We connect homes to gigabit passive optical fibre, and subscribers install the equipment themselves.
We need a desktop Wi-Fi router that ends the fibre and also serves their wired computers and old phones.

1. Volume: 200,000 a year.
2. Ports: one SC/APC fibre plug (IEC 61754-4, 9 x 7.4 mm), four RJ45, two RJ11 for analogue phones, one USB-A. Fibre, network, phone and power cables leave at the back.
3. Power comes from our 12 V, 1.5 A adapter with a 5.5 x 2.1 mm plug.
4. USB sticks and modems with bodies up to 25 x 10 mm must plug fully home. Their bodies then stop 3.2 mm from the socket's mouth.
5. Wi-Fi at 2.4 and 5 GHz, 300 and 867 Mbit/s, through two antennas that the user can aim: upright to level, and half a turn sideways. They stay where they are put, and turning must never twist a cable off.
6. An antenna survives 15 N at its tip against any stop. The Ethernet ports take a 30 N push.
7. Body without antennas: at most 240 x 175 x 42 mm. Height with antennas up: at most 180 mm. Mass: at most 360 g.
8. On a desk, 1.5 N of cable hanging 40 mm behind the ports must not lift the front. It also hangs on two wall screws, 3.5 mm shank and heads up to 7.5 mm, ports up or down.
9. Rooms of 0 to 40 °C, silent, with both phones in use.
10. A power button with at least 2 mm of travel, buttons for Wi-Fi and pairing, and a reset that a finger can't press. Nine status lamps, seen from above.

The maker is a general electronics firm with moulding, machining, casting, sheet metal, extrusion, printing and board assembly in house or at suppliers, and catalogue parts.

---

**What the brief loads**

The worst mechanical case is an antenna pushed at its tip: with 138.8 mm from hinge to tip, 15 N gives 2.1 N·m at a joint that must also pass a cable. The worst thermal case is a 40 °C room with both handsets lifted. Each phone circuit then burns about 1 W: (48 V − 25 mA x 330 Ω) x 25 mA.

**1. One row of ports between the antennas**

All rear sockets stand on one board, in one row. From power cap to pairing switch the row is 152 mm wide. The antennas stand outside it at x = ±89.3 mm, and the body becomes 217.7 mm wide. Stacking the Ethernet ports in pairs would save 28 mm that the limit already allows. Two 13.4 mm blocks over a board top at 14 mm, plus a 2 mm cover, would also reach 42.8 mm, over the limit unless the board were lowered.

The antennas are 178.6 mm apart, more than one wavelength at 2.4 GHz (about 125 mm).

The fibre socket and optical module are one soldered unit. A module with a loose fibre tail would need room to coil it and a second joint. Metal legs take the plug's force, so the optical leads don't.

**2. USB in a side recess**

At the socket's height the side lies about 7 mm outside its mouth, so a plain window would stop a modem's body. A recess 30 mm wide, open below, has its floor 2.2 mm from the mouth. The body stops at 3.2 mm, which leaves 1 mm.

**3. A tub and a shallow cover, closed from below**

Both are PC-ABS, with walls of 2.3 and 2 mm. Four 2.9 x 13 mm screws pass through posts and board into the cover's bosses, so they close the case and clamp the board together. Snaps alone would leave the board needing its own screws. Three loops hold the front edge, where there are no screws. Each bends 0.6 mm over about 10 mm: 1.5 x 1.3 x 0.6 / 10² = 1.2 % strain.

**4. Holding the board against plugs**

Two 3 mm pins locate the board, one in a round hole and one in a slot, so that pitch errors don't jam it. A 30 N push shared by the pins gives 30 / (2 x 7.1 mm²) = 2.1 MPa of shear. Bending of the posts under them governs: 15 N x 8.6 mm / 4.4 mm³ = 29 MPa at the root, leaving out the screws' grip. The rear screws are 140 mm apart with the Ethernet block between them, so a post below and a cover pin above hold the board there in both directions.

**5. Turning an antenna without losing its cable**

A hollow swivel snaps through the rear panel and an inner bracket. Its lead runs through the middle. A lug lands on a rib at a quarter turn each way, so the lead can't wind up.

- An O-ring of 1.5 mm cord sits in a 1.2 mm gap, a 20 % squeeze, and gives steady friction.
- A nose clicks 0.8 mm into notches in a springy leaf of the base, upright and at both stops. Detents alone would hold only those three angles.
- At 2.1 N·m the lug presses on its rib with 2,082 / 6.35 = 328 N, over 1.5 x 12.6 mm: 17 MPa.

**6. Holding the fold by friction**

The knuckle folds on a 3 x 12 mm coiled spring pin, 3.25 mm across when free. A solid pin would be loose somewhere in the holes' 0.07 mm band; the coiled one presses on knuckle and fork. Both have 3.0 mm holes with the same band, because a coiled pin takes the size of its tightest hole and would barely touch a larger one.

Upright, the knuckle's slot lands on the fork about 5 mm from the pin: 2,082 / 4.85 = 430 N over some 15 mm², a mean of 29 MPa. Both pieces are therefore PA6 with 30 % glass.

**7. The antenna itself**

A printed FR4 strip, 7.2 x 125 x 0.8 mm, carries a dipole for both bands, fed 90 mm above the hinge and so clear of the case. A hollow ABS blade covers it, and a foam pad holds its tip still.

**8. Cooling without a fan**

- Air enters through 44 slots of 1.4 x 14 mm in the belly (862 mm²) and leaves through roughly 1,000 mm² of diamond openings in the cover. Feet lift the belly 2.3 mm.
- The 2.5 W processor carries a finned aluminium sink.
- The board has four layers, with ground copper on both faces to spread the phone circuits' heat.

**9. Buttons and lamps**

The power switch has a 2.5 mm stroke and a pressed-on cap. It is rated 0.5 A, so it may only signal a power transistor, not carry the supply current. The small buttons stand 1 mm proud. Reset lies 3.2 mm inside a 2.2 mm hole. One clear comb of nine pipes carries light from the board to the cover's top; lamps on a second board would add a connector.

**How the pieces are made**

- *Base, cover, cap, swivel, knuckle, blade:* injection moulded, which 200,000 sets a year justify. They ask for draft, even walls and cored posts. The base needs slides for the rear panel and the USB recess, the cover one for its loops.
- *Light guide:* clear PC from a polished mould, with tapered pipes.
- *Main board and radiators:* etched and routed FR4. All board parts stand on top, so one solder wave below finishes the through-hole leads.
- *Heat sink:* sawn from an extrusion, so one constant section.
- *Shield can over the optics:* stamped from 0.2 mm steel and tinned.
- *Label and pads:* die-cut.
- *Bought:* sockets, switches, optical module, chips, screws, O-rings, spring pins, leads.

**Order of assembly**

1. Solder the board and glue on the heat sink.
2. Put the ring on each swivel's stub, pin the knuckle to the swivel, thread the lead, stand the radiator in the knuckle and snap on the blade. Reject any antenna that sinks under its own weight.
3. Lay each antenna across the ports, the only angle at which its lug passes the panel, snap it in and raise it before the next.
4. Tilt the board about 2°, slide its sockets into their windows, lower it onto its pins and connect the leads.
5. Press on the power cap.
6. Stake the light guide to the cover, snap the cover on and drive four screws.
7. Test, then apply the label.

**Check against the brief**

1. Volume: the processes suit it, but capacity isn't shown; cycle times, cavities and assembly stations are to be worked out.
2. Ports: met, all present, with only USB at the side.
3. Adapter: estimated peak 1.21 A of 1.5 A while a phone rings; to be tested.
4. USB bodies: met, 30 mm of width, 1 mm of end clearance and 1.5 mm above a 10 mm body.
5. Antenna range: 90° of fold, met. The joint turns 180° between stops, but with cables plugged in an antenna can't lie flat across the ports: missed at that end. Only swivels set above the plugs would cure it, in a taller body that may not stay under 42 mm, so we ask the buyer: must an antenna lie level on that side too, or may it stop above the plugs? The model that follows still has the low swivels, and its release waits for the answer. Cable: the stops limit its twist to 90° each way; its flexing life is to be tested. Wi-Fi speed: to be tested. Staying put: to be tested. If the moulder uses the whole hole band, a few in a hundred may sink near level; assembly step 2 rejects them.
6. 15 N at the tip: mean stop pressures are 17 and 29 MPa, but bending in the knuckle's heel wall at the level stop, and in the fork's prongs under a sideways push, must be worked out before release; the whole joint is to be tested. 30 N on Ethernet: posts at 29 MPa against about 50 MPa at PC-ABS's yield, without the notch at their sharp roots, which need radii; solder joints to be tested.
7. Size: met, 217.7 x 155.5 x 36.8 mm, 157.5 mm deep over the power cap, and 160.2 mm high. Mass: planned at 280 g, but the drawn pieces sum to about 320 g of 360 g; not shown until leads, solder and the board's undrawn parts are added.
8. Tipping: (3.1 N x 43 mm − 2 x 6.6 N·mm) / 55 mm = 2.2 N with the antennas folded back, from an estimated centre of mass; to be tested. Wall screws: met, 8.5 mm holes with 4 mm slots running both ways.
9. Silent: met. Heat: phone circuits estimated at 118 °C against 125 °C allowed; to be tested. So close an estimate needs a thermal calculation of the whole board, processor included, before release, and a test at 0 °C too.
10. Controls: met, 2.5 mm of power travel and a recessed reset. Lamps: nine, met; brightness to be tested.

Trade-offs accepted, and work still open before release:

- The detent leaf stays bent at about 1 % strain between notches, so its click will soften; the ring's friction must hold the angle without it, which is still to be worked out.
- The board must be laid out again for the pin orders of the chips that are bought.
- The base's mould has steep shut-offs under the catches, thin rib tips and sharp inside corners that need care; the loaded corners must get radii.

design.py (build123d, millimetres) builds the pieces and their assembly, and ends with product, the parts list, where each made piece names the folder of its shop programs. Its other words: bodies: what moves as one, the first standing still; joins: how the copies of a body hold; joints: a tree, each at 0 in the pose drawn; holds_by: the pair that keeps a setting, or hand, or load; flexible: thin and springy; stops: copies that meet at the end of a range; followers: pushed along until they touch; cables: drawn only; order: each copy with the way it comes from, and how far; show: about six seconds of the product at work; set: formed after fitting; limbs: a latch, tab or flap that bends as part of its piece; yearly: how many are made in a year; spec: the ratings, loads, sizes and flows of such a product; turn: leaves its place by turning; tolerances: datums, sizes and fits that matter, by piece. Part 1 of 2:

FILE: design.py
"""Dual-band Wi-Fi fibre gateway. The rear panel lies in y = 0 and the front is toward +y."""
from functools import cache
from math import cos, dist, radians, tan

from build123d import *


# Case
WIDTH, DEPTH, HEIGHT = 217.7, 155.5, 36.8
OVERHANG, COVER_CORNER = 1.5, 16  # of the cover, at the rear
NARROWING, FRONT_CORNER = 6, 50  # degrees a side toward the rounded front
FRONT = DEPTH - OVERHANG
BELLY_Z, BELLY_R, FLARE = 2.3, 22, 25
BELLY_REAR, BELLY_CORNER = -11.5, 30  # the tub's rim, before the panel slices it
PANEL_W, PANEL_CORNER, PANEL_WALL = 226, 20, 2.2
LIP_Z, PARTING_Z, SEAM_Z, EDGE_Z = 28.2, 29.4, 31.2, 33.1
LIP_SLOPE, CROWN_SLOPE, CROWN_R, EDGE_CHAMFER = 34, 28, 24, 0.5
BASE_WALL, COVER_WALL, NECK, DRAFT = 2.3, 2, 3.7, 1
PLAY, SLACK = 0.2, 0.3  # in bearings, and where two pieces' tolerances add up
GROOVE_PITCH, GROOVES, GROOVE_W, GROOVE_DEPTH, GROOVE_TOP = 4.05, 54, 2, 0.8, 27
SLOT, SLOTS, SLOT_ROWS = (1.4, 14), 22, (38, 106)  # air inlets
LABEL, LABEL_R, LABEL_Y, LABEL_RIBS = (64, 38, 0.1), 2, 72, 17
FOOT_D, FEET = 3.6, [(s * x, y) for s in (-1, 1) for x, y in ((63, 15), (70, 88), (63.5, 118))]
DIAMOND_PITCH, DIAMOND, DIAMOND_DEPTH, VENT, BORDER = 10.15, 7, 0.6, 3.4, 2.2  # diagonals
DIAMOND_ROWS, VENT_REACH = 23, 85  # how far the pattern runs forward and the vents sideways
RIB_SPACING, RIB_L, RIB_DROP = (9 * DIAMOND_PITCH, 4 * DIAMOND_PITCH), 7, 2  # the cover's locating ribs
SCREWS = [(s * x, y) for s in (-1, 1) for x, y in ((70, 34), (56, 106))]
SCREW_D, SCREW_L, SCREW_Z, SCREW_CLEAR, PILOT = 2.9, 13, 10.2, 3.2, 2.4
POST_D, WELL_D, BOSS_D, RIB = 9.6, 6.4, 6, 1.3
LEDGES = (-51, -30, 1.5, 32, 60)  # ribs under the sockets
STEADY_AT, STEADY_D, STEADY_PIN = (1.8, 23.5), 5, 2.6  # a post of the base and a pin of the cover hold the board between the rear screws
KEYHOLES, KEYHOLE_D, KEYHOLE_SLOT = [(s * 12.5 * GROOVE_PITCH, LABEL_Y) for s in (-1, 1)], 8.5, (22, 4)  # for two 3.5 wall screws
LATCHES, LATCH_PITCH, LATCH_Y, LATCH_Z = 3, 8 * GROOVE_PITCH, 147.6, 24  # along the front: the loops' outer face, the catches' underside
LOOP, LOOP_EYE, LOOP_BAR, CATCH_W, CATCH_H, CATCH = (10, 1.2), (6, 3), 2.2, 5, 2.2, 0.6

# Main board, lamps and cooling
BOARD_Z, BOARD_T = 14, 1.6  # its top face
BOARD_HALF, BOARD_REAR, BOARD_FRONT, BOARD_CHAMFER, EAR_X, EAR_W = 79, 2.8, 129, 16, 91, 22
BOARD_OUTLINE_R = 2
DOWEL_D, DOWEL_H, DOWEL_RIB, DOWEL_HOLE = 3, 2.4, 8, 3.1  # two pins of the base locate the board
DOWELS = {(-73, 96): DOWEL_HOLE, (73, 96): DOWEL_HOLE + 1}  # the lengths of their holes: one round, one a slot
LAMPS, LAMP_PITCH, LAMP_Y, PIPE_D, PIPE_Z = 9, 10, 124, 2.6, 15.3
BAR_Z, BAR_T, BAR_W = 31, 1.6, 6
STAKES, STUD_D, STAKE_D, STAKE_H = [(-25, LAMP_Y), (25, LAMP_Y)], 2, 3.4, 1
CPU_AT, CPU_W, CPU_H = (1.5, 74), 24, 1.6
SINK_W, SINK_H, SINK_BASE, FIN, FINS = 28, 10, 2, 1.2, 7
CAN, CAN_Y, CAN_T, CAN_R, CAN_RELIEF, CAN_GAP, CAN_HOLE = (24, 32, 11), 38, 0.2, 0.3, 1, 8, 2
CAN_TAB = (1.2, 2.6)  # width and length
CAN_TABS = [k * (CAN[1] / 2 - CAN_RELIEF - CAN_TAB[0] / 2) for k in (-1, 0, 1)]

# Ports: each origin lies on the board's top, in the panel's plane
POWER_X, DC_X, FIBRE_X, LAN_X, PHONE_X, WIFI_X, PAIR_X = -71.5, -59.3, -41.4, 1.6, (39, 52.3), 66.1, 73.2
USB_AT, USB_AXIS, USB_SHELL = (93.5, 54), 3.9, (13.1, 5.7)  # in the side
USB_RECESS, USB_TOP, USB_FLOOR, USB_WALL = 30, BOARD_Z + USB_AXIS + 6.5, 95.7, 1.8  # takes the body of a stick or modem, which seats 3.2 from the socket's mouth
DC, FIBRE, LAN, PHONE = (9, 14.5, 11), (15.6, 21, 11.6), (59, 21, 13.4), (13.3, 19, 11.6)  # width, depth and height
LAN_PITCH, CONTACT_PITCH = 13.97, 1.02
LAN_PORTS = [(k - 1.5) * LAN_PITCH for k in range(4)]
LAN_FLOOR, PHONE_FLOOR, JACK_DEPTH = 3.3, 2.5, 14
DC_AXIS, FIBRE_AXIS, POWER_AXIS, BUTTON_AXIS, RESET_AXIS = 6.5, 5.9, 6, 7.7, 2.3
CAP_D, CAP_L, CAP_OUT, CAP_FACE, STEM, POWER_Y, POWER_TRAVEL = 7.8, 8, 3.5, 2, 3.3, 8, 2.5
CAP_GRIP, CAP_RIB = 0.1, 0.8  # a side
BUTTON_D, BUTTON_Y, BUTTON_TRAVEL, RESET_HOLE = 3.5, 4.5, 0.25, 2.2
SC_MOUTH, SC_BORE, SC_DEPTH, FERRULE_D = (11.2, 8.2), (9.1, 7.5), 13, 2.5  # for an SC plug of 9 x 7.4, IEC 61754-4
LASER_AT, DETECTOR_AT = (0, 34), (6, 27)
LEAD_L = 3.2
LEADS = {  # the board's hole, and the leads in the order of their numbers
    "power": (0.9, [(x, POWER_Y + 4 + 2.5 * k) for x in (-2.5, 2.5) for k in range(3)]),
    "fibre": (0.7, [(LASER_AT[0] + u, LASER_AT[1] + v) for u in (-1, 1) for v in (-1, 1)]
              + [(DETECTOR_AT[0] + u, DETECTOR_AT[1] + v) for u, v in ((-1, 1.8), (-1, 0), (-1, -1.8), (1, 0.9), (1, -0.9))]),
    "lan": (0.8, [(x + (3.5 - k) * CONTACT_PITCH, 16.5 + 2.54 * (k % 2)) for x in LAN_PORTS for k in range(8)]),
    "phone": (0.8, [(CONTACT_PITCH / 2, 15), (-CONTACT_PITCH / 2, 17.5)]),
    "wifi": (1, [(x, BUTTON_Y + 3.2) for x in (-1.5, 1.5)]),
    "pair": (1, [(x, BUTTON_Y + y) for y in (3.2, 5.2) for x in (-1.5, 1.5)]),
    "usb": (1, [(-13, y) for y in (-3.5, -1, 1, 3.5)]),
}
DC_SLOT, DC_TABS = (3, 1), [(0, 13.7, 0), (0, 7.7, 0), (4.7, 10.7, 90)]  # centre pin, sleeve and switch, each with its angle
LEGS = {  # metal legs, soldered to ground in plated holes; they take the force of plug and finger
    "fibre": (1.5, [(x, y) for y in (8, 18) for x in (-5, 5)]),
    "module": (1.5, [(x, DETECTOR_AT[1] - 2) for x in (-2, 2)]),
    "wifi": (1.1, [(x, BUTTON_Y + 1) for x in (-2.5, 2.5)]),
    "pair": (1.1, [(x, BUTTON_Y + 1) for x in (-2.5, 2.5)]),
    "usb": (2.3, [(-10.3, y) for y in (-6.6, 6.6)]),
    "can": (1.5, [(s * (CAN[0] - CAN_T) / 2, y) for s in (-1, 1) for y in CAN_TABS]),
}
PEGS = {  # plastic pegs, which locate a part in plain holes
    "power": (1.5, [(0, POWER_Y + y) for y in (1.5, 11.5)]),
    "lan": (2.4, [(-26, 8), (26, 8)]),
    "phone": (2.4, [(-4, 8), (4, 8)]),
}
PORTS = [("power", POWER_X, 0), ("fibre", FIBRE_X, 0), ("module", FIBRE_X, 0), ("can", FIBRE_X, CAN_Y), ("lan", LAN_X, 0), *[("phone", x, 0) for x in PHONE_X],
         ("wifi", WIFI_X, 0), ("pair", PAIR_X, 0), ("usb", *USB_AT)]

# Antennas: heights are from the hinge pin
ANTENNA_X, ANTENNA_Z, ANTENNA_D, PIVOT_Y = 89.3, 21.4, 13.4, -13.5
HEEL, JOINT, TIP, TIP_R = -8.7, 11.3, 138.8, 3.5
SCOOP = [(7, 21), (4.9, 25), (3.8, 54), (2.9, TIP + 1)]  # half thickness and height of the blade's flats
BLADE_WALL, SPIGOT_D, SPIGOT_L, SPIGOT_FIT, KNUCKLE_BORE, CORE_DRAFT = 1.4, 10.2, 10, 0.03, 6, 0.55
PRONG_L, PRONG_W = 9, 7  # the spigot runs on as two prongs between the blade's flats, which key it
TONGUE_W, TONGUE_T, TOOTH, TOOTH_L = 3, 1.1, 0.45, 1.8  # the spigot's snap
FLANGE_D, FLANGE_T, COLLAR_D, COLLAR_GROOVE = 15.4, 1.7, 17.8, (0.6, 0.4)
FORK_W, FORK_H, FORK_R, CHANNEL, CHANNEL_END, CHANNEL_ROOF, LEAD_BORE = 7, 8, 1.4, 1.5, 4.5, 1.8, 2.6
PIN_D, PIN_L, PIN_WALL, PIN_FREE = 3, 12, 0.35, 3.25
PIN_BAND, FORK_LEAD_IN = 0.07, 0.5  # the holes in knuckle and fork are alike within this band, so that the pin presses on both and holds the fold
STUB_D, WEB, SLIT, FINGER_ROOT, BARB, BARB_W, BARB_L = 10, 5.4, 1, 6, 0.6, 5, 2.6
KEY_W, KEY_R, KEY_Y = 3, 7.1, (3.8, 16.4)  # the lug that ends the swivel's turn
BRACKET_Y, BRACKET_T, BRACKET_H, BEARING, SHELF = 19, 2.2, 9, (17, 3.3), 1.5  # the inner bearing's far face; the panel's pad
STUB_END = BRACKET_Y + BARB_L
LEAF, LEAF_TOP, LEAF_HOLE = (10, 1.9), 27.5, 3.2  # a leaf of the base stands behind the stub, and the lead passes through it
DETENT, NOSE = 0.8, (2.2, 4.4)  # a nose on the stub's end, between these radii, clicks so deep into the leaf's notches
RING_CORD, RING_SQUEEZE, RING_SEAT = 1.5, 0.3, 1.5
RADIATOR, FEED_Z, PAD, PAD_Z = (7.2, 125, 0.8), 90, (6, 8, 3), 128
RADIATOR_LEAN = 0.5  # degrees: the pad lays its tip against one flat, which leaves 1 over the lead's solder joint
COAX_AT = [(-22, 113), (22, 113)]  # the leads' sockets on the board

UP = (Align.CENTER, Align.CENTER, Align.MIN)
DOWN = (Align.CENTER, Align.CENTER, Align.MAX)
AHEAD = (Align.CENTER, Align.MIN, Align.MIN)


def facing(y):
    """A sketch plane parallel to the rear panel; a negative extrusion runs into the case."""
    return Plane.XZ.offset(-y)


def plan(inset=0, rear=-OVERHANG, corner=COVER_CORNER):
    """The case seen from above."""
    slope, slant = tan(radians(NARROWING)), cos(radians(NARROWING))
    at_panel = WIDTH / 2 - corner + (corner - inset) / slant + (corner + rear) * slope
    side = [(at_panel - y * slope, y) for y in (rear + inset, FRONT - inset)]
    with BuildSketch() as outline:
        Polygon(*side, *[(-x, y) for x, y in side[::-1]], align=None)
        fillet(outline.vertices().group_by(Axis.Y)[0], corner - inset)
        fillet(outline.vertices().group_by(Axis.Y)[-1], FRONT_CORNER - inset)
    return outline.sketch


def rim(inset=0):
    return plan(inset, BELLY_REAR, BELLY_CORNER)


@cache
def belly(inset=0, top=PARTING_Z):
    """The flared tub, so far under its outer face."""
    with BuildPart() as tub:
        with BuildSketch(Plane.XY.offset(LIP_Z)) as lip:
            add(rim(inset / cos(radians(FLARE))))
        extrude(amount=BELLY_Z + inset - LIP_Z, taper=FLARE)
        fillet(tub.faces().sort_by(Axis.Z)[0].edges(), BELLY_R - inset)
        extrude(lip.sketch, amount=top - LIP_Z)
    return tub.part


def panel(inset=0, taper=0):
    """All that lies in front of the rear panel, whose ends curve forward."""
    with BuildPart() as prism:
        with BuildSketch(Plane.XY.offset(SEAM_Z + 1)):
            with Locations((0, DEPTH)):
                RectangleRounded(PANEL_W - 2 * inset, 2 * (DEPTH - inset), PANEL_CORNER - inset)
        extrude(amount=-SEAM_Z - 2, taper=taper)
    return prism.part


def panel_holes():
    """Windows for sockets and buttons, and the swivels' bearings with their ring seats, keyways and detent notches."""
    with BuildPart() as notches:  # upright and at both stops
        for turn in (-90, 0, 90):
            with BuildSketch(Plane.XY.rotated((0, turn, 0))), Locations((0, STUB_END + PLAY + DETENT + 0.05)):
                add(notch(DETENT + PLAY))
            extrude(amount=STUB_D / 2 + PLAY)
        Cylinder(STUB_D / 2 + PLAY, 2 * DEPTH, rotation=(90, 0, 0), mode=Mode.INTERSECT)
    with BuildPart() as holes:
        with BuildSketch(facing(-1)):
            for x, wide, high in ((DC_X, DC[0], DC[2]), (FIBRE_X, FIBRE[0], FIBRE[2]), (LAN_X, LAN[0], LAN[2]), (sum(PHONE_X) / 2, 2 * PHONE[0], PHONE[2])):
                with Locations((x, BOARD_Z + high / 2)):
                    Rectangle(wide + 2 * SLACK, high + 2 * SLACK)
            for x, axis, d in ((POWER_X, POWER_AXIS, CAP_D + 0.6), (WIFI_X, BUTTON_AXIS, BUTTON_D + 0.7), (PAIR_X, BUTTON_AXIS, BUTTON_D + 0.7), (PAIR_X, RESET_AXIS, RESET_HOLE)):
                with Locations((x, BOARD_Z + axis)):
                    Circle(d / 2)
            for s in (-1, 1):  # the lug passes only with the antenna laid across the ports
                with Locations((s * (ANTENNA_X - KEY_R / 2 - PLAY), ANTENNA_Z + PLAY)):
                    Rectangle(KEY_R, KEY_W + 2 * PLAY)
        extrude(amount=-BEARING[1] - 1.5)
        with Locations(*[Location((s * ANTENNA_X, 0, ANTENNA_Z), (-90, 0, 0)) for s in (-1, 1)]):
            Cylinder(STUB_D / 2 + PLAY, STUB_END + PLAY, align=UP)
            Cylinder(LEAF_HOLE / 2, STUB_END + LEAF[1] + 0.5, align=UP)
            Cylinder(STUB_D / 2 + RING_CORD - RING_SQUEEZE, 2 * RING_SEAT)
        with Locations((0, 0, ANTENNA_Z)), GridLocations(2 * ANTENNA_X, 0, 2, 1):
            add(notches.part)
        with BuildSketch(facing(COLLAR_GROOVE[1])), Locations((0, ANTENNA_Z)), GridLocations(2 * ANTENNA_X, 0, 2, 1):  # a groove round each flange
            Circle(COLLAR_D / 2)
            Circle(COLLAR_D / 2 - COLLAR_GROOVE[0], mode=Mode.SUBTRACT)
        extrude(amount=1)
    return holes.part


def usb_window():
    with BuildPart() as window:  # a flat recess that runs out below, and in its floor a window that guides the plug's shell
        with BuildSketch(Plane.YZ.offset(USB_FLOOR)), Locations((USB_AT[1], USB_TOP)):
            RectangleRounded(USB_RECESS, USB_TOP - BELLY_Z, 1.5, align=(Align.CENTER, Align.MAX))
        extrude(amount=60, taper=-DRAFT)
        with BuildSketch(Plane.YZ.offset(USB_FLOOR)), Locations((USB_AT[1], BOARD_Z + USB_AXIS)):
            RectangleRounded(USB_SHELL[0] + 2 * SLACK, USB_SHELL[1] + 2 * SLACK, 0.6)
        extrude(amount=-USB_WALL - 1)
    return window.part


def latch_slots():
    with BuildPart() as slots:  # open under each catch, so that a blade can free its loop
        with BuildSketch(Plane.XY.offset(LATCH_Z)), Locations((0, LATCH_Y - CATCH - 0.1)), GridLocations(LATCH_PITCH, 0, LATCHES, 1):
            Rectangle(CATCH_W + 0.2, 2.8, align=(Align.CENTER, Align.MIN))
        extrude(amount=-LATCH_Z, taper=-DRAFT)
    return slots.part


def notch(depth):
    """The detent's V, with flanks at 45 degrees; its tip lies at the origin and it opens toward -y."""
    with BuildSketch(mode=Mode.PRIVATE) as vee:
        Polygon((0.15, 0), (-0.15, 0), (-0.15 - depth, -depth), (0.15 + depth, -depth), align=None)
    return vee.sketch


def base_fittings():
    with BuildPart() as fittings:  # posts and ledges
        with BuildSketch(Plane.XY.offset(BOARD_Z - BOARD_T)):
            with Locations(*SCREWS):
                Circle(POST_D / 2)
            with Locations(*[(x, 6) for x in LEDGES]):
                Rectangle(RIB, 10)
            with Locations(*DOWELS):
                Rectangle(DOWEL_RIB, RIB)
            with Locations(STEADY_AT), PolarLocations(0, 2, angular_range=180):
                Rectangle(STEADY_D, RIB)
        extrude(amount=BELLY_Z - BOARD_Z, taper=-DRAFT)
        with Locations(*[(x, y, BOARD_Z - BOARD_T) for x, y in DOWELS]):  # the board's pins
            Cone(DOWEL_D / 2 + 0.2, DOWEL_D / 2, BOARD_Z - BOARD_T, align=DOWN)
            Cylinder(DOWEL_D / 2, DOWEL_H, align=UP)
        chamfer(fittings.edges().group_by(Axis.Z)[-1], 0.6)
        with BuildSketch(Plane.XY.offset(ANTENNA_Z + BRACKET_H)):  # each swivel's bearings: a pad on the panel, and a bracket that runs out to the side
            for s in (-1, 1):
                with Locations((s * ANTENNA_X, BEARING[1] - 1)):
                    Rectangle(BEARING[0], 2)
                with Locations((s * (ANTENNA_X + BEARING[0] / 2), BRACKET_Y - BRACKET_T / 2 - 0.1)):
                    Rectangle(2 * BEARING[0], BRACKET_T)
        extrude(amount=-ANTENNA_Z - BRACKET_H, taper=-CORE_DRAFT)
        with BuildSketch(Plane.XY.offset(ANTENNA_Z - KEY_W / 2)):  # two ribs tie them together, and the lug lands on these
            with Locations((0, BRACKET_Y / 2)), GridLocations(2 * ANTENNA_X, 0, 2, 1), GridLocations(2 * KEY_R - SHELF, 0, 2, 1):
                Rectangle(SHELF, BRACKET_Y - BRACKET_T - 1)
        extrude(amount=-ANTENNA_Z, taper=-CORE_DRAFT)
        with BuildSketch(Plane.XY.offset(LEAF_TOP)), Locations((0, STUB_END)), GridLocations(2 * ANTENNA_X, 0, 2, 1):  # the detents' leaves
            Rectangle(*LEAF, align=(Align.CENTER, Align.MIN))
        extrude(amount=-LEAF_TOP, taper=-CORE_DRAFT)
        with BuildSketch(Plane.XY.offset(USB_TOP + USB_WALL)), Locations((USB_FLOOR - USB_WALL, USB_AT[1])):  # walls of the USB recess
            Rectangle(20, USB_RECESS + 2 * USB_WALL, align=(Align.MIN, Align.CENTER))
        extrude(amount=-SEAM_Z, taper=-CORE_DRAFT)
        with BuildPart(Plane.XY.offset(LATCH_Z)) as catches:  # for the cover's loops
            with Locations((0, LATCH_Y - CATCH)), GridLocations(LATCH_PITCH, 0, LATCHES, 1):
                Box(CATCH_W, 6, CATCH_H, align=AHEAD)
            chamfer(catches.edges().filter_by(Axis.X).group_by(Axis.Z)[-1].group_by(Axis.Y)[0], CATCH_H - 1)
        add(belly(BASE_WALL - 0.5, SEAM_Z), mode=Mode.INTERSECT)
    return fittings.part


def make_base():
    with BuildPart() as grooves:
        with GridLocations(GROOVE_PITCH, 0, GROOVES, 1):
            Box(GROOVE_W, 2 * DEPTH + 10, GROOVE_TOP, align=UP)
        with Locations((0, LABEL_Y)):
            Box(LABEL_RIBS * GROOVE_PITCH, LABEL[1] + 4, GROOVE_TOP, align=UP)  # the label's recess
        add(belly(GROOVE_DEPTH), mode=Mode.SUBTRACT)
    with BuildPart() as room:
        with BuildSketch(Plane.XY.offset(SEAM_Z)):
            add(rim(NECK))
        extrude(amount=-SEAM_Z, taper=DRAFT)
        add(belly(BASE_WALL, SEAM_Z), mode=Mode.INTERSECT)
        add(panel(PANEL_WALL, CORE_DRAFT), mode=Mode.INTERSECT)
    with BuildPart() as foot:
        Cone(FOOT_D / 2 - 0.2, FOOT_D / 2 + 0.1, BELLY_Z + GROOVE_DEPTH + 0.2, align=UP)
        fillet(foot.edges().sort_by(Axis.Z)[0], 0.8)
    with BuildPart() as base:
        add(belly())
        extrude(base.faces().sort_by(Axis.Z)[-1], amount=SEAM_Z - PARTING_Z, taper=90 - LIP_SLOPE)
        add(panel(), mode=Mode.INTERSECT)
        add(room.part, mode=Mode.SUBTRACT)
        add(base_fittings())
        add([panel_holes(), usb_window(), latch_slots()], mode=Mode.SUBTRACT)
        add(grooves.part, mode=Mode.SUBTRACT)
        with Locations(*FEET):
            add(foot.part)
        with Locations(*SCREWS):
            Cone(WELL_D / 2 + 0.2, WELL_D / 2, SCREW_Z, align=UP, mode=Mode.SUBTRACT)
            Cylinder(SCREW_CLEAR / 2, BOARD_Z, align=UP, mode=Mode.SUBTRACT)
        with Locations(*[(0, y) for y in SLOT_ROWS]), GridLocations(GROOVE_PITCH, 0, SLOTS, 1):
            Box(*SLOT, BELLY_Z + BASE_WALL + 1, align=UP, mode=Mode.SUBTRACT)
        with BuildSketch(), Locations(*KEYHOLES):  # it hangs with the ports up or down
            Circle(KEYHOLE_D / 2)
            SlotOverall(*KEYHOLE_SLOT, rotation=90)
        extrude(amount=BELLY_Z + BASE_WALL + 1, mode=Mode.SUBTRACT)
    return base.part


@cache
def crown(drop=0):
    """The cover's outer body, lowered by drop."""
    with BuildPart() as dome:
        with BuildSketch(Plane.XY.offset(EDGE_Z - drop)) as edge:
            add(plan())
        extrude(amount=HEIGHT - EDGE_Z, taper=90 - CROWN_SLOPE)
        fillet(dome.faces().sort_by(Axis.Z)[-1].edges(), CROWN_R)
        extrude(edge.sketch, amount=SEAM_Z - EDGE_Z)
    return dome.part


def diamonds(size, spots, z):
    with BuildSketch(Plane.XY.offset(z)) as lattice:
        with Locations(*spots):
            RegularPolygon(size / 2, 4)
        split(bisect_by=facing(BORDER - OVERHANG), keep=Keep.BOTTOM)
    return lattice.sketch


def loop_eyes():
    with BuildPart() as eyes:
        with Locations((0, LATCH_Y - LOOP[1] - 0.5, LATCH_Z - 0.1)), GridLocations(LATCH_PITCH, 0, LATCHES, 1):
            Box(LOOP_EYE[0], 5, LOOP_EYE[1], align=AHEAD)
    return eyes.part

def make_cover(staked=True):
    field = plan(BORDER).face()
    lattice = [(row, (k + row % 2 / 2) * DIAMOND_PITCH, BORDER - OVERHANG + row * DIAMOND_PITCH / 2) for row in range(DIAMOND_ROWS) for k in range(-11, 11)]
    lattice = [(row, (x, y)) for row, x, y in lattice if field.is_inside((abs(x) + DIAMOND / 2, y + 0.5))]
    vents = [at for row, at in lattice if row % 2 == 0 and abs(at[0]) < VENT_REACH and min(dist(at, s) for s in SCREWS) > BOSS_D]
    with BuildPart() as pattern:
        extrude(diamonds(DIAMOND, [at for row, at in lattice], EDGE_Z), amount=5)
        add(crown(DIAMOND_DEPTH), mode=Mode.SUBTRACT)
    with BuildPart() as room:
        with BuildSketch(Plane.XY.offset(SEAM_Z)):
            add(plan(NECK))
        extrude(amount=HEIGHT - SEAM_Z, taper=DRAFT)
        add(crown(COVER_WALL), mode=Mode.INTERSECT)
    with BuildPart() as ribs:  # they locate the cover in the base
        with BuildSketch(Plane.XY.offset(SEAM_Z - RIB_DROP)):
            with Locations((0, FRONT / 2)):
                with GridLocations(RIB_SPACING[0], 0, 2, 1):
                    Rectangle(RIB, 2 * DEPTH)
                with GridLocations(0, RIB_SPACING[1], 1, 2):
                    Rectangle(WIDTH, RIB)
            add(plan(NECK + RIB_L), mode=Mode.SUBTRACT)
        extrude(amount=HEIGHT - SEAM_Z + RIB_DROP, taper=-DRAFT)
        add(crown(COVER_WALL - 0.4), mode=Mode.INTERSECT)
        with BuildSketch(Plane.XY.offset(SEAM_Z)):
            add(plan(-1))
            add(split(rim(NECK + SLACK), facing(PANEL_WALL + SLACK), Keep.BOTTOM, mode=Mode.PRIVATE), mode=Mode.SUBTRACT)
        extrude(amount=-RIB_DROP - 1, mode=Mode.SUBTRACT)
    with BuildPart() as loops:  # they snap over the base's catches
        with BuildSketch(Plane.XY.offset(LATCH_Z - LOOP_BAR)), Locations((0, LATCH_Y)), GridLocations(LATCH_PITCH, 0, LATCHES, 1):
            Rectangle(*LOOP, align=(Align.CENTER, Align.MAX))
        extrude(amount=HEIGHT - COVER_WALL - LATCH_Z + LOOP_BAR, taper=-CORE_DRAFT)
        chamfer(loops.edges().group_by(Axis.Z)[0].group_by(Axis.Y)[-1], CATCH)
        add(loop_eyes(), mode=Mode.SUBTRACT)
    with BuildPart() as cover:
        add(crown())
        chamfer(cover.faces().sort_by(Axis.Z)[0].edges(), EDGE_CHAMFER)
        add(room.part, mode=Mode.SUBTRACT)
        add([ribs.part, loops.part])
        with Locations(*[(x, y, BOARD_Z) for x, y in SCREWS]):  # screw bosses
            Cone(BOSS_D / 2, BOSS_D / 2 + 0.2, HEIGHT - BOARD_Z - 1.5, align=UP)
            Cone(PILOT / 2, PILOT / 2 - 0.2, HEIGHT - BOARD_Z - COVER_WALL - 0.5, align=UP, mode=Mode.SUBTRACT)
        with Locations((*STEADY_AT, BOARD_Z)):  # it keeps the board down on its post
            Cone(STEADY_PIN / 2, STEADY_PIN / 2 + 0.2, HEIGHT - BOARD_Z - 1.5, align=UP)
        with Locations(*[(x, y, BAR_Z) for x, y in STAKES]):  # studs for the light guide
            with Locations((0, 0, BAR_T)):
                Cylinder(STAKE_D / 2, HEIGHT - BAR_Z - BAR_T - 1, align=UP)
            Cylinder(STUD_D / 2, BAR_T, align=UP)
            d, high = (STAKE_D, STAKE_H) if staked else (STUD_D, STAKE_H * (STAKE_D / STUD_D) ** 2)
            Cylinder(d / 2, high, align=DOWN)
        with Locations((0, LAMP_Y, HEIGHT)), GridLocations(LAMP_PITCH, 0, LAMPS, 1):
            Cylinder(PIPE_D / 2 + PLAY, 2 * COVER_WALL + 1, mode=Mode.SUBTRACT)
        add(pattern.part, mode=Mode.SUBTRACT)
        extrude(diamonds(VENT, vents, SEAM_Z), amount=HEIGHT - SEAM_Z, mode=Mode.SUBTRACT)
    return cover.part


def make_light_guide():
    lean = tan(radians(DRAFT))
    with BuildPart() as guide:
        with BuildSketch():
            RectangleRounded(LAMPS * LAMP_PITCH, BAR_W, 1)
            with Locations(*[(x, 0) for x, y in STAKES]):
                SlotOverall(STUD_D + 2 * SLACK, STUD_D + PLAY, mode=Mode.SUBTRACT)
        extrude(amount=BAR_T)
        with GridLocations(LAMP_PITCH, 0, LAMPS, 1):
            Cone(PIPE_D / 2, PIPE_D / 2 - (HEIGHT - BAR_Z) * lean, HEIGHT - BAR_Z, align=UP)
            Cone(PIPE_D / 2 - (BAR_Z - PIPE_Z) * lean, PIPE_D / 2, BAR_Z - PIPE_Z, align=DOWN)
    return guide.part


def make_label():
    with BuildPart() as label:
        with BuildSketch():
            RectangleRounded(LABEL[0], LABEL[1], LABEL_R)
        extrude(amount=LABEL[2])
    return label.part


def make_power_cap():
    with BuildPart() as cap:  # its face lies on z = 0
        Cone(CAP_D / 2 - CAP_L * tan(radians(DRAFT)), CAP_D / 2, CAP_L, align=UP)
        fillet(cap.edges().sort_by(Axis.Z)[0], 1)
        Cylinder(CAP_D / 3, 0.8, mode=Mode.SUBTRACT)
        with BuildSketch(Plane.XY.offset(CAP_FACE)):  # four crush ribs grip the switch's stem
            Rectangle(STEM + SLACK, STEM + SLACK)
            with PolarLocations(STEM / 2 - CAP_GRIP + CAP_RIB / 2, 4):
                Circle(CAP_RIB / 2, mode=Mode.SUBTRACT)
        extrude(amount=CAP_L, mode=Mode.SUBTRACT)
    return cap.part


def fork_channel():
    with BuildPart() as channel:  # the lead's way over the hinge pin
        with BuildSketch(facing(CHANNEL_END)), Locations((0, -PIN_D / 2 - PLAY)):
            Rectangle(CHANNEL, FORK_H, align=(Align.CENTER, Align.MIN))
        extrude(amount=30, taper=-CORE_DRAFT)
        with BuildSketch(Plane.YZ), Locations((CHANNEL_END, 1)):  # its roof slopes up to a blunt lip
            Polygon((1, -1), (1, FORK_H), (-CHANNEL_ROOF, FORK_H), (-CHANNEL_ROOF, CHANNEL_ROOF), align=None)
        extrude(amount=FORK_W, both=True, mode=Mode.SUBTRACT)
    return channel.part


def stub_hollow():
    with BuildPart() as hollow:  # the lead's bore, and two slits that part the spring fingers from the stiff middle web
        with BuildSketch(facing(CHANNEL_END - 0.8)):
            Circle(LEAD_BORE / 2)
        with BuildSketch(facing(FINGER_ROOT - PIVOT_Y)), GridLocations(WEB + SLIT, 0, 2, 1):
            Rectangle(SLIT, STUB_D + 2)
        extrude(amount=-40, taper=-CORE_DRAFT)
    return hollow.part


def make_swivel():
    """The hinge pin's axis is x; the stub points to +y."""
    seat, catch, r = -PIVOT_Y - SLACK, BRACKET_Y - PIVOT_Y, STUB_D / 2
    face, crest, end = seat - FLANGE_T, r + PLAY + BARB, catch + BARB_L
    with BuildPart() as barbs:
        with BuildSketch():
            Polygon((0, catch), (crest, catch), (crest, catch + 0.6), (r - 0.2, end), (0, end), align=None)
        revolve(axis=Axis.Y)
        Box(FLANGE_D, 2 * end, BARB_W, mode=Mode.INTERSECT)
    with BuildPart() as fork:  # its nose runs clear of the knuckle
        with BuildSketch(Plane.YZ):
            Circle(FORK_H / 2 - PLAY)
            with Locations((KNUCKLE_BORE / 2, 0)):
                Rectangle(seat - KNUCKLE_BORE / 2 - 0.2, FORK_H, align=(Align.MIN, Align.CENTER))
            make_hull()
        extrude(amount=FORK_W / 2, both=True)
        fillet(fork.faces().filter_by(Axis.X).edges(), FORK_R)
        for side in (-90, 90):
            with Locations(Rot(0, side, 0) * Pos(0, 0, FORK_W / 2)):
                CounterSinkHole(PIN_D / 2, PIN_D / 2 + FORK_LEAD_IN, FORK_W / 2, 90)
    with BuildPart() as swivel:
        with BuildSketch():
            Polygon((0, face - 0.2), (FLANGE_D / 2, face), (FLANGE_D / 2, seat - 0.1), (r, seat), (r, catch), (r - 0.4, end), (0, end), align=None)
        revolve(axis=Axis.Y)
        add(barbs.part)
        with Locations((0, KEY_Y[0] - PIVOT_Y)):  # the lug
            Box(KEY_W, KEY_Y[1] - KEY_Y[0], KEY_R, align=AHEAD)
        with BuildSketch(Plane.XY.offset(NOSE[0])), Locations((0, end + PLAY + DETENT)):  # the detent's nose
            add(notch(DETENT + PLAY))
        extrude(amount=NOSE[1] - NOSE[0])
        add(fork.part)
        add([fork_channel(), stub_hollow()], mode=Mode.SUBTRACT)
    return swivel.part


def knuckle_slot():
    with BuildPart() as slot:  # it takes the fork; its end and its floor are the hinge's stops
        with BuildSketch(Plane.XY.offset(FORK_H / 2)), Locations((0, -FORK_H / 2)):
            RectangleRounded(FORK_W + SLACK, ANTENNA_D, FORK_R, align=(Align.CENTER, Align.MIN))
        extrude(amount=HEEL - FORK_H, taper=-CORE_DRAFT)
    return slot.part


def knuckle_hollow():
    with BuildPart() as hollow:  # the bore, a slot for the radiator's foot, and the gaps that free tongue and prongs
        with BuildSketch(Plane.XY.offset(FORK_H / 2)):
            Circle(KNUCKLE_BORE / 2)
        with BuildSketch(Plane.XY.offset(JOINT)):
            Rectangle(RADIATOR[0] + SLACK, RADIATOR[2] + SLACK)
        with BuildSketch(Plane.XY.offset(JOINT)):
            Rectangle(TONGUE_W + 2 * SLIT, SPIGOT_D / 2 + 1, align=(Align.CENTER, Align.MIN))
            with Locations((0, SPIGOT_D / 2 - TONGUE_T)):
                Rectangle(TONGUE_W, SPIGOT_D, align=(Align.CENTER, Align.MIN), mode=Mode.SUBTRACT)
        with BuildSketch(Plane.XY.offset(JOINT + SPIGOT_L)):
            Rectangle(TONGUE_W + 2 * SLIT + 0.4, PRONG_W + 0.4)
        extrude(amount=50, taper=-CORE_DRAFT)
    return hollow.part


def make_knuckle():
    top, r = JOINT + SPIGOT_L, SPIGOT_D / 2
    with BuildPart() as spigot:
        with BuildSketch(Plane.XY.offset(JOINT)):
            Circle(r)
        extrude(amount=SPIGOT_L + PRONG_L, taper=CORE_DRAFT)
        with Locations((0, 0, top)), GridLocations(0, PRONG_W + r, 1, 2):
            Box(SPIGOT_D, r, PRONG_L, align=UP, mode=Mode.SUBTRACT)
        add(flats(BLADE_WALL + SPIGOT_FIT), mode=Mode.INTERSECT)
        chamfer(spigot.edges().group_by(Axis.Z)[-1], 0.3)
        with BuildSketch(Plane.YZ), Locations((r, top)):  # the tongue's tooth
            Polygon((-0.5, 0), (-0.5, -TOOTH_L), (TOOTH, -TOOTH_L), (TOOTH, 0.5 - TOOTH_L), (-0.3, 0), align=None)
        extrude(amount=TONGUE_W / 2 - 0.3, both=True)
    with BuildPart() as knuckle:
        with Locations((0, 0, HEEL)):
            Cylinder(ANTENNA_D / 2, JOINT - HEEL, align=UP)
        fillet(knuckle.edges().sort_by(Axis.Z)[0], 0.6)
        chamfer(knuckle.edges().sort_by(Axis.Z)[-1], 0.2)
        add(spigot.part)
        add([knuckle_hollow(), knuckle_slot()], mode=Mode.SUBTRACT)
        Cylinder(PIN_D / 2, ANTENNA_D + 1, rotation=(0, 90, 0), mode=Mode.SUBTRACT)
    return knuckle.part


def flats(inset):
    """The blade's side view, drawn across its width."""
    side = [(half - inset, z) for half, z in SCOOP]
    side.insert(0, (side[0][0], 0))
    with BuildPart() as slab:
        with BuildSketch(Plane.YZ) as view:
            Polygon(*side, *[(-y, z) for y, z in side[::-1]], align=None)
            fillet(view.vertices().group_by(Axis.Y)[2], 8 + inset)
            fillet(view.vertices().group_by(Axis.Y)[-2], 400)
        extrude(amount=ANTENNA_D, both=True)
    return slab.part


def blade_hollow():
    with BuildPart() as hollow:
        with BuildSketch(Plane.XY.offset(JOINT)):
            Circle(SPIGOT_D / 2 + SPIGOT_FIT)
        extrude(amount=TIP - JOINT - 1.8, taper=CORE_DRAFT)
        add(flats(BLADE_WALL), mode=Mode.INTERSECT)
    return hollow.part


def make_blade():
    with BuildPart() as blade:
        with Locations((0, 0, JOINT)):
            Cylinder(ANTENNA_D / 2, TIP - JOINT, align=UP)
        fillet(blade.edges().sort_by(Axis.Z)[-1], TIP_R)
        chamfer(blade.edges().sort_by(Axis.Z)[0], 0.2)
        add(flats(0), mode=Mode.INTERSECT)
        fillet(blade.edges(Select.NEW), 0.5)
        add(blade_hollow(), mode=Mode.SUBTRACT)
        with Locations((0, 0, JOINT + SPIGOT_L - TOOTH_L - 0.05)):  # a window for the spigot's tooth, on the side toward the case
            Box(TONGUE_W, ANTENNA_D, TOOTH_L, align=AHEAD, mode=Mode.SUBTRACT)
    return blade.part


def make_radiator():
    with BuildPart() as radiator:
        Box(*RADIATOR, align=AHEAD)
    return radiator.part


def make_foam_pad():
    with BuildPart() as pad:
        Box(*PAD, align=UP)
    return pad.part


def board_outline():
    ear, cut = USB_AT[1], BOARD_CHAMFER
    left = [(-BOARD_HALF + cut, BOARD_FRONT), (-BOARD_HALF, BOARD_FRONT - cut), (-BOARD_HALF, BOARD_REAR)]
    right = [(-x, y) for x, y in left[::-1]]
    with BuildSketch() as outline:
        Polygon(*left, right[0], (BOARD_HALF, ear - EAR_W / 2), (EAR_X, ear - EAR_W / 2), (EAR_X, ear + EAR_W / 2), (BOARD_HALF, ear + EAR_W / 2), *right[1:], align=None)
        fillet(outline.vertices(), BOARD_OUTLINE_R)
    return outline.sketch


def make_main_board():
    with BuildPart() as board:
        with BuildSketch():
            add(board_outline())
            with Locations(*SCREWS):
                Circle(SCREW_CLEAR / 2, mode=Mode.SUBTRACT)
            for kind, x, y in PORTS:
                for d, spots in (table[kind] for table in (LEADS, LEGS, PEGS) if kind in table):
                    with Locations(*[(x + u, y + v) for u, v in spots]):
                        Circle(d / 2, mode=Mode.SUBTRACT)
            for at, long in DOWELS.items():
                with Locations(at):
                    SlotOverall(long, DOWEL_HOLE, mode=Mode.SUBTRACT)
            for u, v, turn in DC_TABS:
                with Locations((DC_X + u, v)):
                    SlotOverall(*DC_SLOT, rotation=turn, mode=Mode.SUBTRACT)
        extrude(amount=BOARD_T)
    return board.part


def make_heat_sink():
    with BuildPart() as sink:
        with BuildSketch(Plane.XZ) as section:
            Rectangle(SINK_W, SINK_BASE, align=(Align.CENTER, Align.MIN))
            with GridLocations((SINK_W - FIN) / (FINS - 1), 0, FINS, 1):
                Rectangle(FIN, SINK_H, align=(Align.CENTER, Align.MIN))
            fillet(section.vertices(), 0.4)
        extrude(amount=SINK_W / 2, both=True)
    return sink.part


def make_shield_can():
    wide, long, high = CAN
    with BuildPart() as can:
        for plane, span, run in ((Plane.XZ, wide, long), (Plane.YZ, long, wide)):
            with BuildSketch(plane):
                RectangleRounded(span, 2 * high, CAN_R + CAN_T)
                RectangleRounded(span - 2 * CAN_T, 2 * (high - CAN_T), CAN_R, mode=Mode.SUBTRACT)
            extrude(amount=run / 2 - CAN_RELIEF, both=True)
        split(bisect_by=Plane.XY)
        with Locations(*LEGS["can"][1]):
            Box(CAN_T, *CAN_TAB, align=DOWN)
        with GridLocations(0, long, 1, 2):  # gaps for the optical module's neck and for tracks
            Box(CAN_GAP, 2 * CAN_RELIEF, high, align=UP, mode=Mode.SUBTRACT)
        Cylinder(CAN_HOLE / 2, high, align=UP, mode=Mode.SUBTRACT)
    return can.part


# Bought parts

def legs(kind):
    """A part's legs or pegs below the board's top."""
    hole, spots = (LEGS | PEGS)[kind]
    with BuildPart() as posts, Locations(*spots):
        Cylinder(hole / 2 - 0.05, LEAD_L, align=DOWN)
    return posts.part


def leads(kind):
    """A part's leads below the board's top, with its legs or pegs."""
    hole, spots = LEADS[kind]
    with BuildPart() as pins:
        with Locations(*spots):
            Box(hole - 0.4, 0.3, LEAD_L, align=DOWN)
        add(legs(kind))
    return pins.part


def jack_mouth(wide, floor):
    """The mouth of a modular socket to IEC 60603-7, latch upward."""
    with BuildSketch() as mouth, Locations((0, floor)):
        for size in ((wide, 6.85), (6.6, 8.4), (4.1, 9.3)):
            Rectangle(*size, align=(Align.CENTER, Align.MIN))
    return mouth.sketch


def contacts(spots, floor):
    with BuildPart() as wires:
        for x in spots:
            with BuildSketch(Plane.YZ.offset(x)), Locations((0, floor)):
                Polygon((1.5, 0), (3, 0), (JACK_DEPTH - 1, 2.8), (JACK_DEPTH - 1, 3.2), (2.9, 0.4), (1.5, 0.4), align=None)
            extrude(amount=0.22, both=True)
    return wires.part


def make_ethernet_block():
    with BuildPart() as block:
        Box(*LAN, align=AHEAD)
        with BuildSketch(facing(0)), Locations(*[(x, 0) for x in LAN_PORTS]):
            add(jack_mouth(11.9, LAN_FLOOR))  # RJ45
            with Locations((0, LAN_FLOOR + 3.6)):
                Rectangle(13.4, 2.8)
        extrude(amount=-JACK_DEPTH, mode=Mode.SUBTRACT)
        with Locations(*[(x, 1.5, LAN_FLOOR + 6.85) for x in LAN_PORTS]):  # the shoulders that the plug's tab latches behind
            Box(6.6, JACK_DEPTH - 1.5, 2.45, align=AHEAD, mode=Mode.SUBTRACT)
        add(leads("lan"))
    return block.part


def make_ethernet_contacts():
    return contacts([x for x, y in LEADS["lan"][1]], LAN_FLOOR)


def make_phone_socket():
    with BuildPart() as socket:
        Box(*PHONE, align=AHEAD)
        chamfer(socket.edges().filter_by(Axis.Z), 0.15)
        with BuildSketch(facing(0)):
            add(jack_mouth(9.85, PHONE_FLOOR))  # RJ11
        extrude(amount=-JACK_DEPTH, mode=Mode.SUBTRACT)
        with BuildSketch(facing(0)):  # the comb and the open back
            with Locations((0, PHONE_FLOOR + 5.5)):
                Rectangle(9.85, 1.4)
                Rectangle(6.6, 2.9, align=(Align.CENTER, Align.MIN))
            with GridLocations(CONTACT_PITCH, 0, 6, 1):
                for z, high in ((PHONE_FLOOR + 2.5, 5), (PHONE_FLOOR - 1.3, 1)):
                    with Locations((0, z)):
                        Rectangle(0.5, high)
        extrude(amount=-PHONE[1], mode=Mode.SUBTRACT)
        add(leads("phone"))
    return socket.part


def make_phone_contacts():
    return contacts([x for x, y in LEADS["phone"][1]], PHONE_FLOOR)


def make_dc_socket():
    with BuildPart() as socket:
        Box(*DC, align=AHEAD)
        with BuildSketch(facing(0)), Locations((0, DC_AXIS)):
            Circle(3.2)  # for a 5.5 x 2.1 barrel plug
        extrude(amount=-9.5, mode=Mode.SUBTRACT)
        for u, v, turn in DC_TABS:
            with Locations((u, v)):
                Box(2.4, 0.4, 2 * LEAD_L, rotation=(0, 0, turn))
    return socket.part


def make_dc_pin():
    with BuildPart() as pin:
        with BuildSketch(facing(1)), Locations((0, DC_AXIS)):
            Circle(1)
        extrude(amount=-8.5)
        fillet(pin.edges().group_by(Axis.Y)[0], 0.6)
    return pin.part


def make_fibre_socket():
    with BuildPart() as socket:
        Box(*FIBRE, align=AHEAD)
        for y, size in ((0, SC_MOUTH), (2, SC_BORE)):
            with BuildSketch(facing(y)), Locations((0, FIBRE_AXIS)):
                Rectangle(*size)
        loft(mode=Mode.SUBTRACT)
        with BuildSketch(facing(2)), Locations((0, FIBRE_AXIS)):
            Rectangle(*SC_BORE)
        extrude(amount=2 - SC_DEPTH, mode=Mode.SUBTRACT)
        with Locations((0, 0, FIBRE_AXIS)):
            Box(2.2, 7, FIBRE[2], align=AHEAD, mode=Mode.SUBTRACT)  # the key's slot
        add(legs("fibre"))
    return socket.part


def make_fibre_sleeve():
    with BuildPart() as sleeve:  # it centres the plug's ferrule, and its two hooks hold the plug
        with BuildSketch(facing(SC_DEPTH)), Locations((0, FIBRE_AXIS)):
            Rectangle(*SC_BORE)
        extrude(amount=1)
        with BuildSketch(facing(SC_DEPTH)), Locations((0, FIBRE_AXIS)):
            Circle(2.35)
            Circle(FERRULE_D / 2, mode=Mode.SUBTRACT)
            with GridLocations(7.4, 0, 2, 1):
                Rectangle(1.1, 5)
        extrude(amount=8)
    return sleeve.part

def make_optical_module():
    with BuildPart() as module:  # splitter housing, laser can and detector can
        with Locations((0, DETECTOR_AT[1], FIBRE_AXIS)):
            Box(7, 8, 7)
        with BuildSketch(facing(FIBRE[1])), Locations((0, FIBRE_AXIS)):
            Circle(2.8)
        extrude(amount=FIBRE[1] - LASER_AT[1] - 2)
        with BuildSketch(Plane.YZ), Locations((DETECTOR_AT[1], FIBRE_AXIS)):
            Circle(2.7)
        extrude(amount=DETECTOR_AT[0] + 2)
        with Locations(*[(x, y, -LEAD_L) for x, y in LEADS["fibre"][1]]):
            Cylinder(0.2, LEAD_L + FIBRE_AXIS, align=UP)
        with Locations((0, DETECTOR_AT[1] - 2)):  # the housing stands on a saddle
            Box(6, 2, FIBRE_AXIS, align=UP)
        add(legs("module"))
    return module.part


def make_ferrule():
    with BuildPart() as ferrule:
        with BuildSketch(facing(SC_DEPTH - 1)), Locations((0, FIBRE_AXIS)):
            Circle(FERRULE_D / 2)
        extrude(amount=3.5)
    return ferrule.part


def make_usb_socket():
    with BuildPart() as socket:
        with BuildSketch(Plane.YZ), Locations((0, USB_AXIS)):
            RectangleRounded(*USB_SHELL, 0.6)
        extrude(amount=-14)
        with Locations((-11.5, 0)):
            Box(5, 15.6, USB_AXIS, align=UP)
        with BuildSketch(Plane.YZ), Locations((0, USB_AXIS)):
            Rectangle(12.5, 5.1)  # USB-A
            with Locations((0, 1)):
                Rectangle(11.1, 1.85, mode=Mode.SUBTRACT)
        extrude(amount=-8.8, mode=Mode.SUBTRACT)
        add(leads("usb"))
    return socket.part


def switch(kind, wide, long, y, axes, plunger, travel):
    with BuildPart() as body:  # a right-angle switch, with a room behind a lip for each plunger's foot
        with Locations((0, y)):
            Box(wide, long, max(axes) + wide / 2, align=AHEAD)
        for z in axes:
            with Locations((0, y, z)):
                Box(plunger + 0.1, 1.4, plunger + 0.1, mode=Mode.SUBTRACT)
            with Locations((0, y + 1.2 + travel / 2, z)):
                Box(plunger + 0.7, 1 + travel, plunger + 0.7, mode=Mode.SUBTRACT)
        add(leads(kind))
    return body.part


def plunger(y, tip, size, square=False):
    with BuildPart() as stem:
        with BuildSketch(facing(y + 0.7)):
            Rectangle(size, size) if square else Circle(size / 2)
        extrude(amount=y + 0.7 - tip)
        chamfer(stem.edges().group_by(Axis.Y)[0], 0.25)
        with Locations((0, y + 1.2)):
            Box(size + 0.6, 1, size + 0.6)
    return stem.part


def make_power_switch():
    return switch("power", 8.5, 13, POWER_Y, [POWER_AXIS], STEM, POWER_TRAVEL)


def make_power_stem():
    return plunger(POWER_Y, CAP_FACE - CAP_OUT, STEM, square=True)


def make_wifi_switch():
    return switch("wifi", 6.4, 6, BUTTON_Y, [BUTTON_AXIS], BUTTON_D, BUTTON_TRAVEL)


def make_pair_switch():
    return switch("pair", 6.4, 6, BUTTON_Y, [BUTTON_AXIS, RESET_AXIS], BUTTON_D, BUTTON_TRAVEL)


def make_button():
    return plunger(BUTTON_Y, -1, BUTTON_D)


def make_reset_button():
    return plunger(BUTTON_Y, BUTTON_Y - 1.3, BUTTON_D)


def make_processor():
    with BuildPart() as chip:  # LQFP-176, its rows of leads as one skirt
        Box(CPU_W, CPU_W, CPU_H, align=UP)
        for turn in (0, 90):
            Box(CPU_W + 2, CPU_W - 2, 0.3, rotation=(0, 0, turn), align=UP)
    return chip.part


def make_hinge_pin():
    with BuildPart() as pin:  # a coil of strip, drawn free; it closes to each hole and presses on it
        Cylinder(PIN_FREE / 2, PIN_L)
        chamfer(pin.edges().filter_by(GeomType.CIRCLE), 0.2)
        Cylinder(PIN_FREE / 2 - PIN_WALL, PIN_L, mode=Mode.SUBTRACT)
    return pin.part


def make_friction_ring():
    with BuildPart() as ring:  # squeezed in the panel's seat, where it stays while the stub turns in it
        Torus((STUB_D + RING_CORD - RING_SQUEEZE) / 2, RING_CORD / 2)
    return ring.part


def make_screw():
    with BuildPart() as screw:
        Cylinder(2.75, 2.4, align=UP)
        fillet(screw.edges().sort_by(Axis.Z)[-1], 1)
        Cylinder(SCREW_D / 2, SCREW_L, align=DOWN)
        chamfer(screw.edges().sort_by(Axis.Z)[0], 1.1)
        with Locations((0, 0, 2.4)), PolarLocations(0, 2, angular_range=180):
            Box(3, 0.7, 2.6, mode=Mode.SUBTRACT)
    return screw.part


def port(x, z=0):
    return Pos(x, 0, BOARD_Z + z)


if __name__ == "__main__":
    pivots = [Pos(s * ANTENNA_X, PIVOT_Y, ANTENNA_Z) for s in (-1, 1)]
    leaning = [at * Location((0, RADIATOR[2] / 2, JOINT), (90 - RADIATOR_LEAN, 0, 0)) for at in pivots]
    swivel, knuckle, blade, radiator, pad = make_swivel(), make_knuckle(), make_blade(), make_radiator(), make_foam_pad()
    pin, ring, screw, phone, phone_contacts = make_hinge_pin(), make_friction_ring(), make_screw(), make_phone_socket(), make_phone_contacts()
    assembly = Compound(children=[
        make_base(),  # Base-1
        make_cover(),  # Cover-1
        Pos(0, LAMP_Y, BAR_Z) * make_light_guide(),  # Light guide-1
        Pos(0, LABEL_Y, BELLY_Z + GROOVE_DEPTH - LABEL[2]) * make_label(),  # Label-1
        *[Location((x, y, SCREW_Z), (180, 0, 0)) * screw for x, y in SCREWS],  # Screw
        Pos(0, 0, BOARD_Z - BOARD_T) * make_main_board(),  # Main board-1
        Pos(*CPU_AT, BOARD_Z) * make_processor(),  # Processor-1
        Pos(*CPU_AT, BOARD_Z + CPU_H) * make_heat_sink(),  # Heat sink-1
        Pos(FIBRE_X, CAN_Y, BOARD_Z) * make_shield_can(),  # Shield can-1
        port(POWER_X) * make_power_switch(),  # Power switch-1
        port(POWER_X, POWER_AXIS) * make_power_stem(),  # Power stem-1
        port(POWER_X, POWER_AXIS) * Location((0, -CAP_OUT, 0), (-90, 0, 0)) * make_power_cap(),  # Power cap-1
        port(DC_X) * make_dc_socket(),  # DC socket-1
        port(DC_X) * make_dc_pin(),  # DC pin-1
        port(FIBRE_X) * make_fibre_socket(),  # Fibre socket-1
        port(FIBRE_X) * make_fibre_sleeve(),  # Fibre sleeve-1
        port(FIBRE_X) * make_ferrule(),  # Ferrule-1
        port(FIBRE_X) * make_optical_module(),  # Optical module-1
        port(LAN_X) * make_ethernet_block(),  # Ethernet block-1
        port(LAN_X) * make_ethernet_contacts(),  # Ethernet contacts-1
        *[port(x) * phone for x in PHONE_X],  # Phone socket
        *[port(x) * phone_contacts for x in PHONE_X],  # Phone contacts
        port(WIFI_X) * make_wifi_switch(),  # Wifi switch-1
        port(WIFI_X, BUTTON_AXIS) * make_button(),  # Wifi button-1
        port(PAIR_X) * make_pair_switch(),  # Pair switch-1
        port(PAIR_X, BUTTON_AXIS) * make_button(),  # Pair button-1
        port(PAIR_X, RESET_AXIS) * make_reset_button(),  # Reset button-1
        Pos(*USB_AT, BOARD_Z) * make_usb_socket(),  # USB socket-1
        *[at * swivel for at in pivots],  # Swivel
        *[at * Location((0, (RING_SEAT - SLACK) / 2 - PIVOT_Y, 0), (90, 0, 0)) * ring for at in pivots],  # Friction ring
        *[at * knuckle for at in pivots],  # Knuckle
        *[at * Rot(0, 90, 0) * pin for at in pivots],  # Hinge pin
        *[at * blade for at in pivots],  # Blade
        *[at * radiator for at in leaning],  # Radiator
        *[at * Pos(0, PAD_Z - JOINT, RADIATOR[2]) * pad for at in leaning],  # Foam pad
    ])


def unit(name, **parts):
    """The pieces of one bought unit: material, finish and grams of each."""
    return {piece.replace("_", " "): {"bought": name, "material": material, "finish": finish, "grams": grams} for piece, (material, finish, grams) in parts.items()}


def coax(n, side, s):
    """An antenna's lead: down the radiator, over the pin, through the swivel and to the board."""
    x, (u, v), lean = s * ANTENNA_X, COAX_AT[n - 1], (FEED_Z - JOINT) * tan(radians(RADIATOR_LEAN))
    return {"d": 1.13, "finish": "grey plastic", "through": [
        [f"{side} antenna", [x, PIVOT_Y - 1 + lean, ANTENNA_Z + FEED_Z], [0, 0, -1]], [f"{side} antenna", [x, PIVOT_Y - 1, ANTENNA_Z + JOINT], [0, 0, -1]],
        [f"{side} swivel", [x, PIVOT_Y + CHANNEL_END, ANTENNA_Z], [0, 1, 0]], ["case", [x, BRACKET_Y + 7, ANTENNA_Z], [0, 1, 0]],
        ["case", [s * BOARD_HALF, USB_AT[1], SEAM_Z - 5], [-0.4 * s, 1, 0]], ["case", [u + 16 * s, v - 10, BOARD_Z + 6], [-s, 1, -0.2]], ["case", [u, v, BOARD_Z + 1.5], [-s, 0, 0]]]}


def antenna_steps(n):
    return {"group": f"antenna {n}", "steps": [
        {"put": [f"Swivel-{n}"]}, {"put": [f"Friction ring-{n}"], "from": [0, 1, 0], "travel": 24},  # it is stretched over barbs and lug
        {"put": [f"Knuckle-{n}"], "from": [0, 0, 1], "travel": 20}, {"put": [f"Hinge pin-{n}"], "from": [1, 0, 0], "travel": 16},
        {"put": [f"Radiator-{n}"], "from": [0, 0, 1], "travel": 12}, {"put": [f"Foam pad-{n}"], "from": [0, -1, 0], "travel": 5},
        {"put": [f"Blade-{n}"], "from": [0, 0, 1], "travel": 130}]}


SIDES = ((1, "left", -1), (2, "right", 1))
BLACK = "#2e2e31 plastic"
SOLDERED = [["Processor-1"], ["Power switch-1", "Power stem-1"], ["DC socket-1", "DC pin-1"], ["Optical module-1", "Fibre socket-1", "Fibre sleeve-1", "Ferrule-1"], ["Shield can-1"],
            ["Ethernet block-1", "Ethernet contacts-1"], ["Phone socket-1", "Phone contacts-1"], ["Phone socket-2", "Phone contacts-2"],
            ["Wifi switch-1", "Wifi button-1"], ["Pair switch-1", "Pair button-1", "Reset button-1"], ["USB socket-1"]]
BUTTONS = (("power", POWER_X, POWER_AXIS, POWER_TRAVEL), ("wifi", WIFI_X, BUTTON_AXIS, BUTTON_TRAVEL), ("pair", PAIR_X, BUTTON_AXIS, BUTTON_TRAVEL), ("reset", PAIR_X, RESET_AXIS, BUTTON_TRAVEL))

product = {
    "name": "Dual-band Wi-Fi fibre gateway",
    "yearly": 200000,
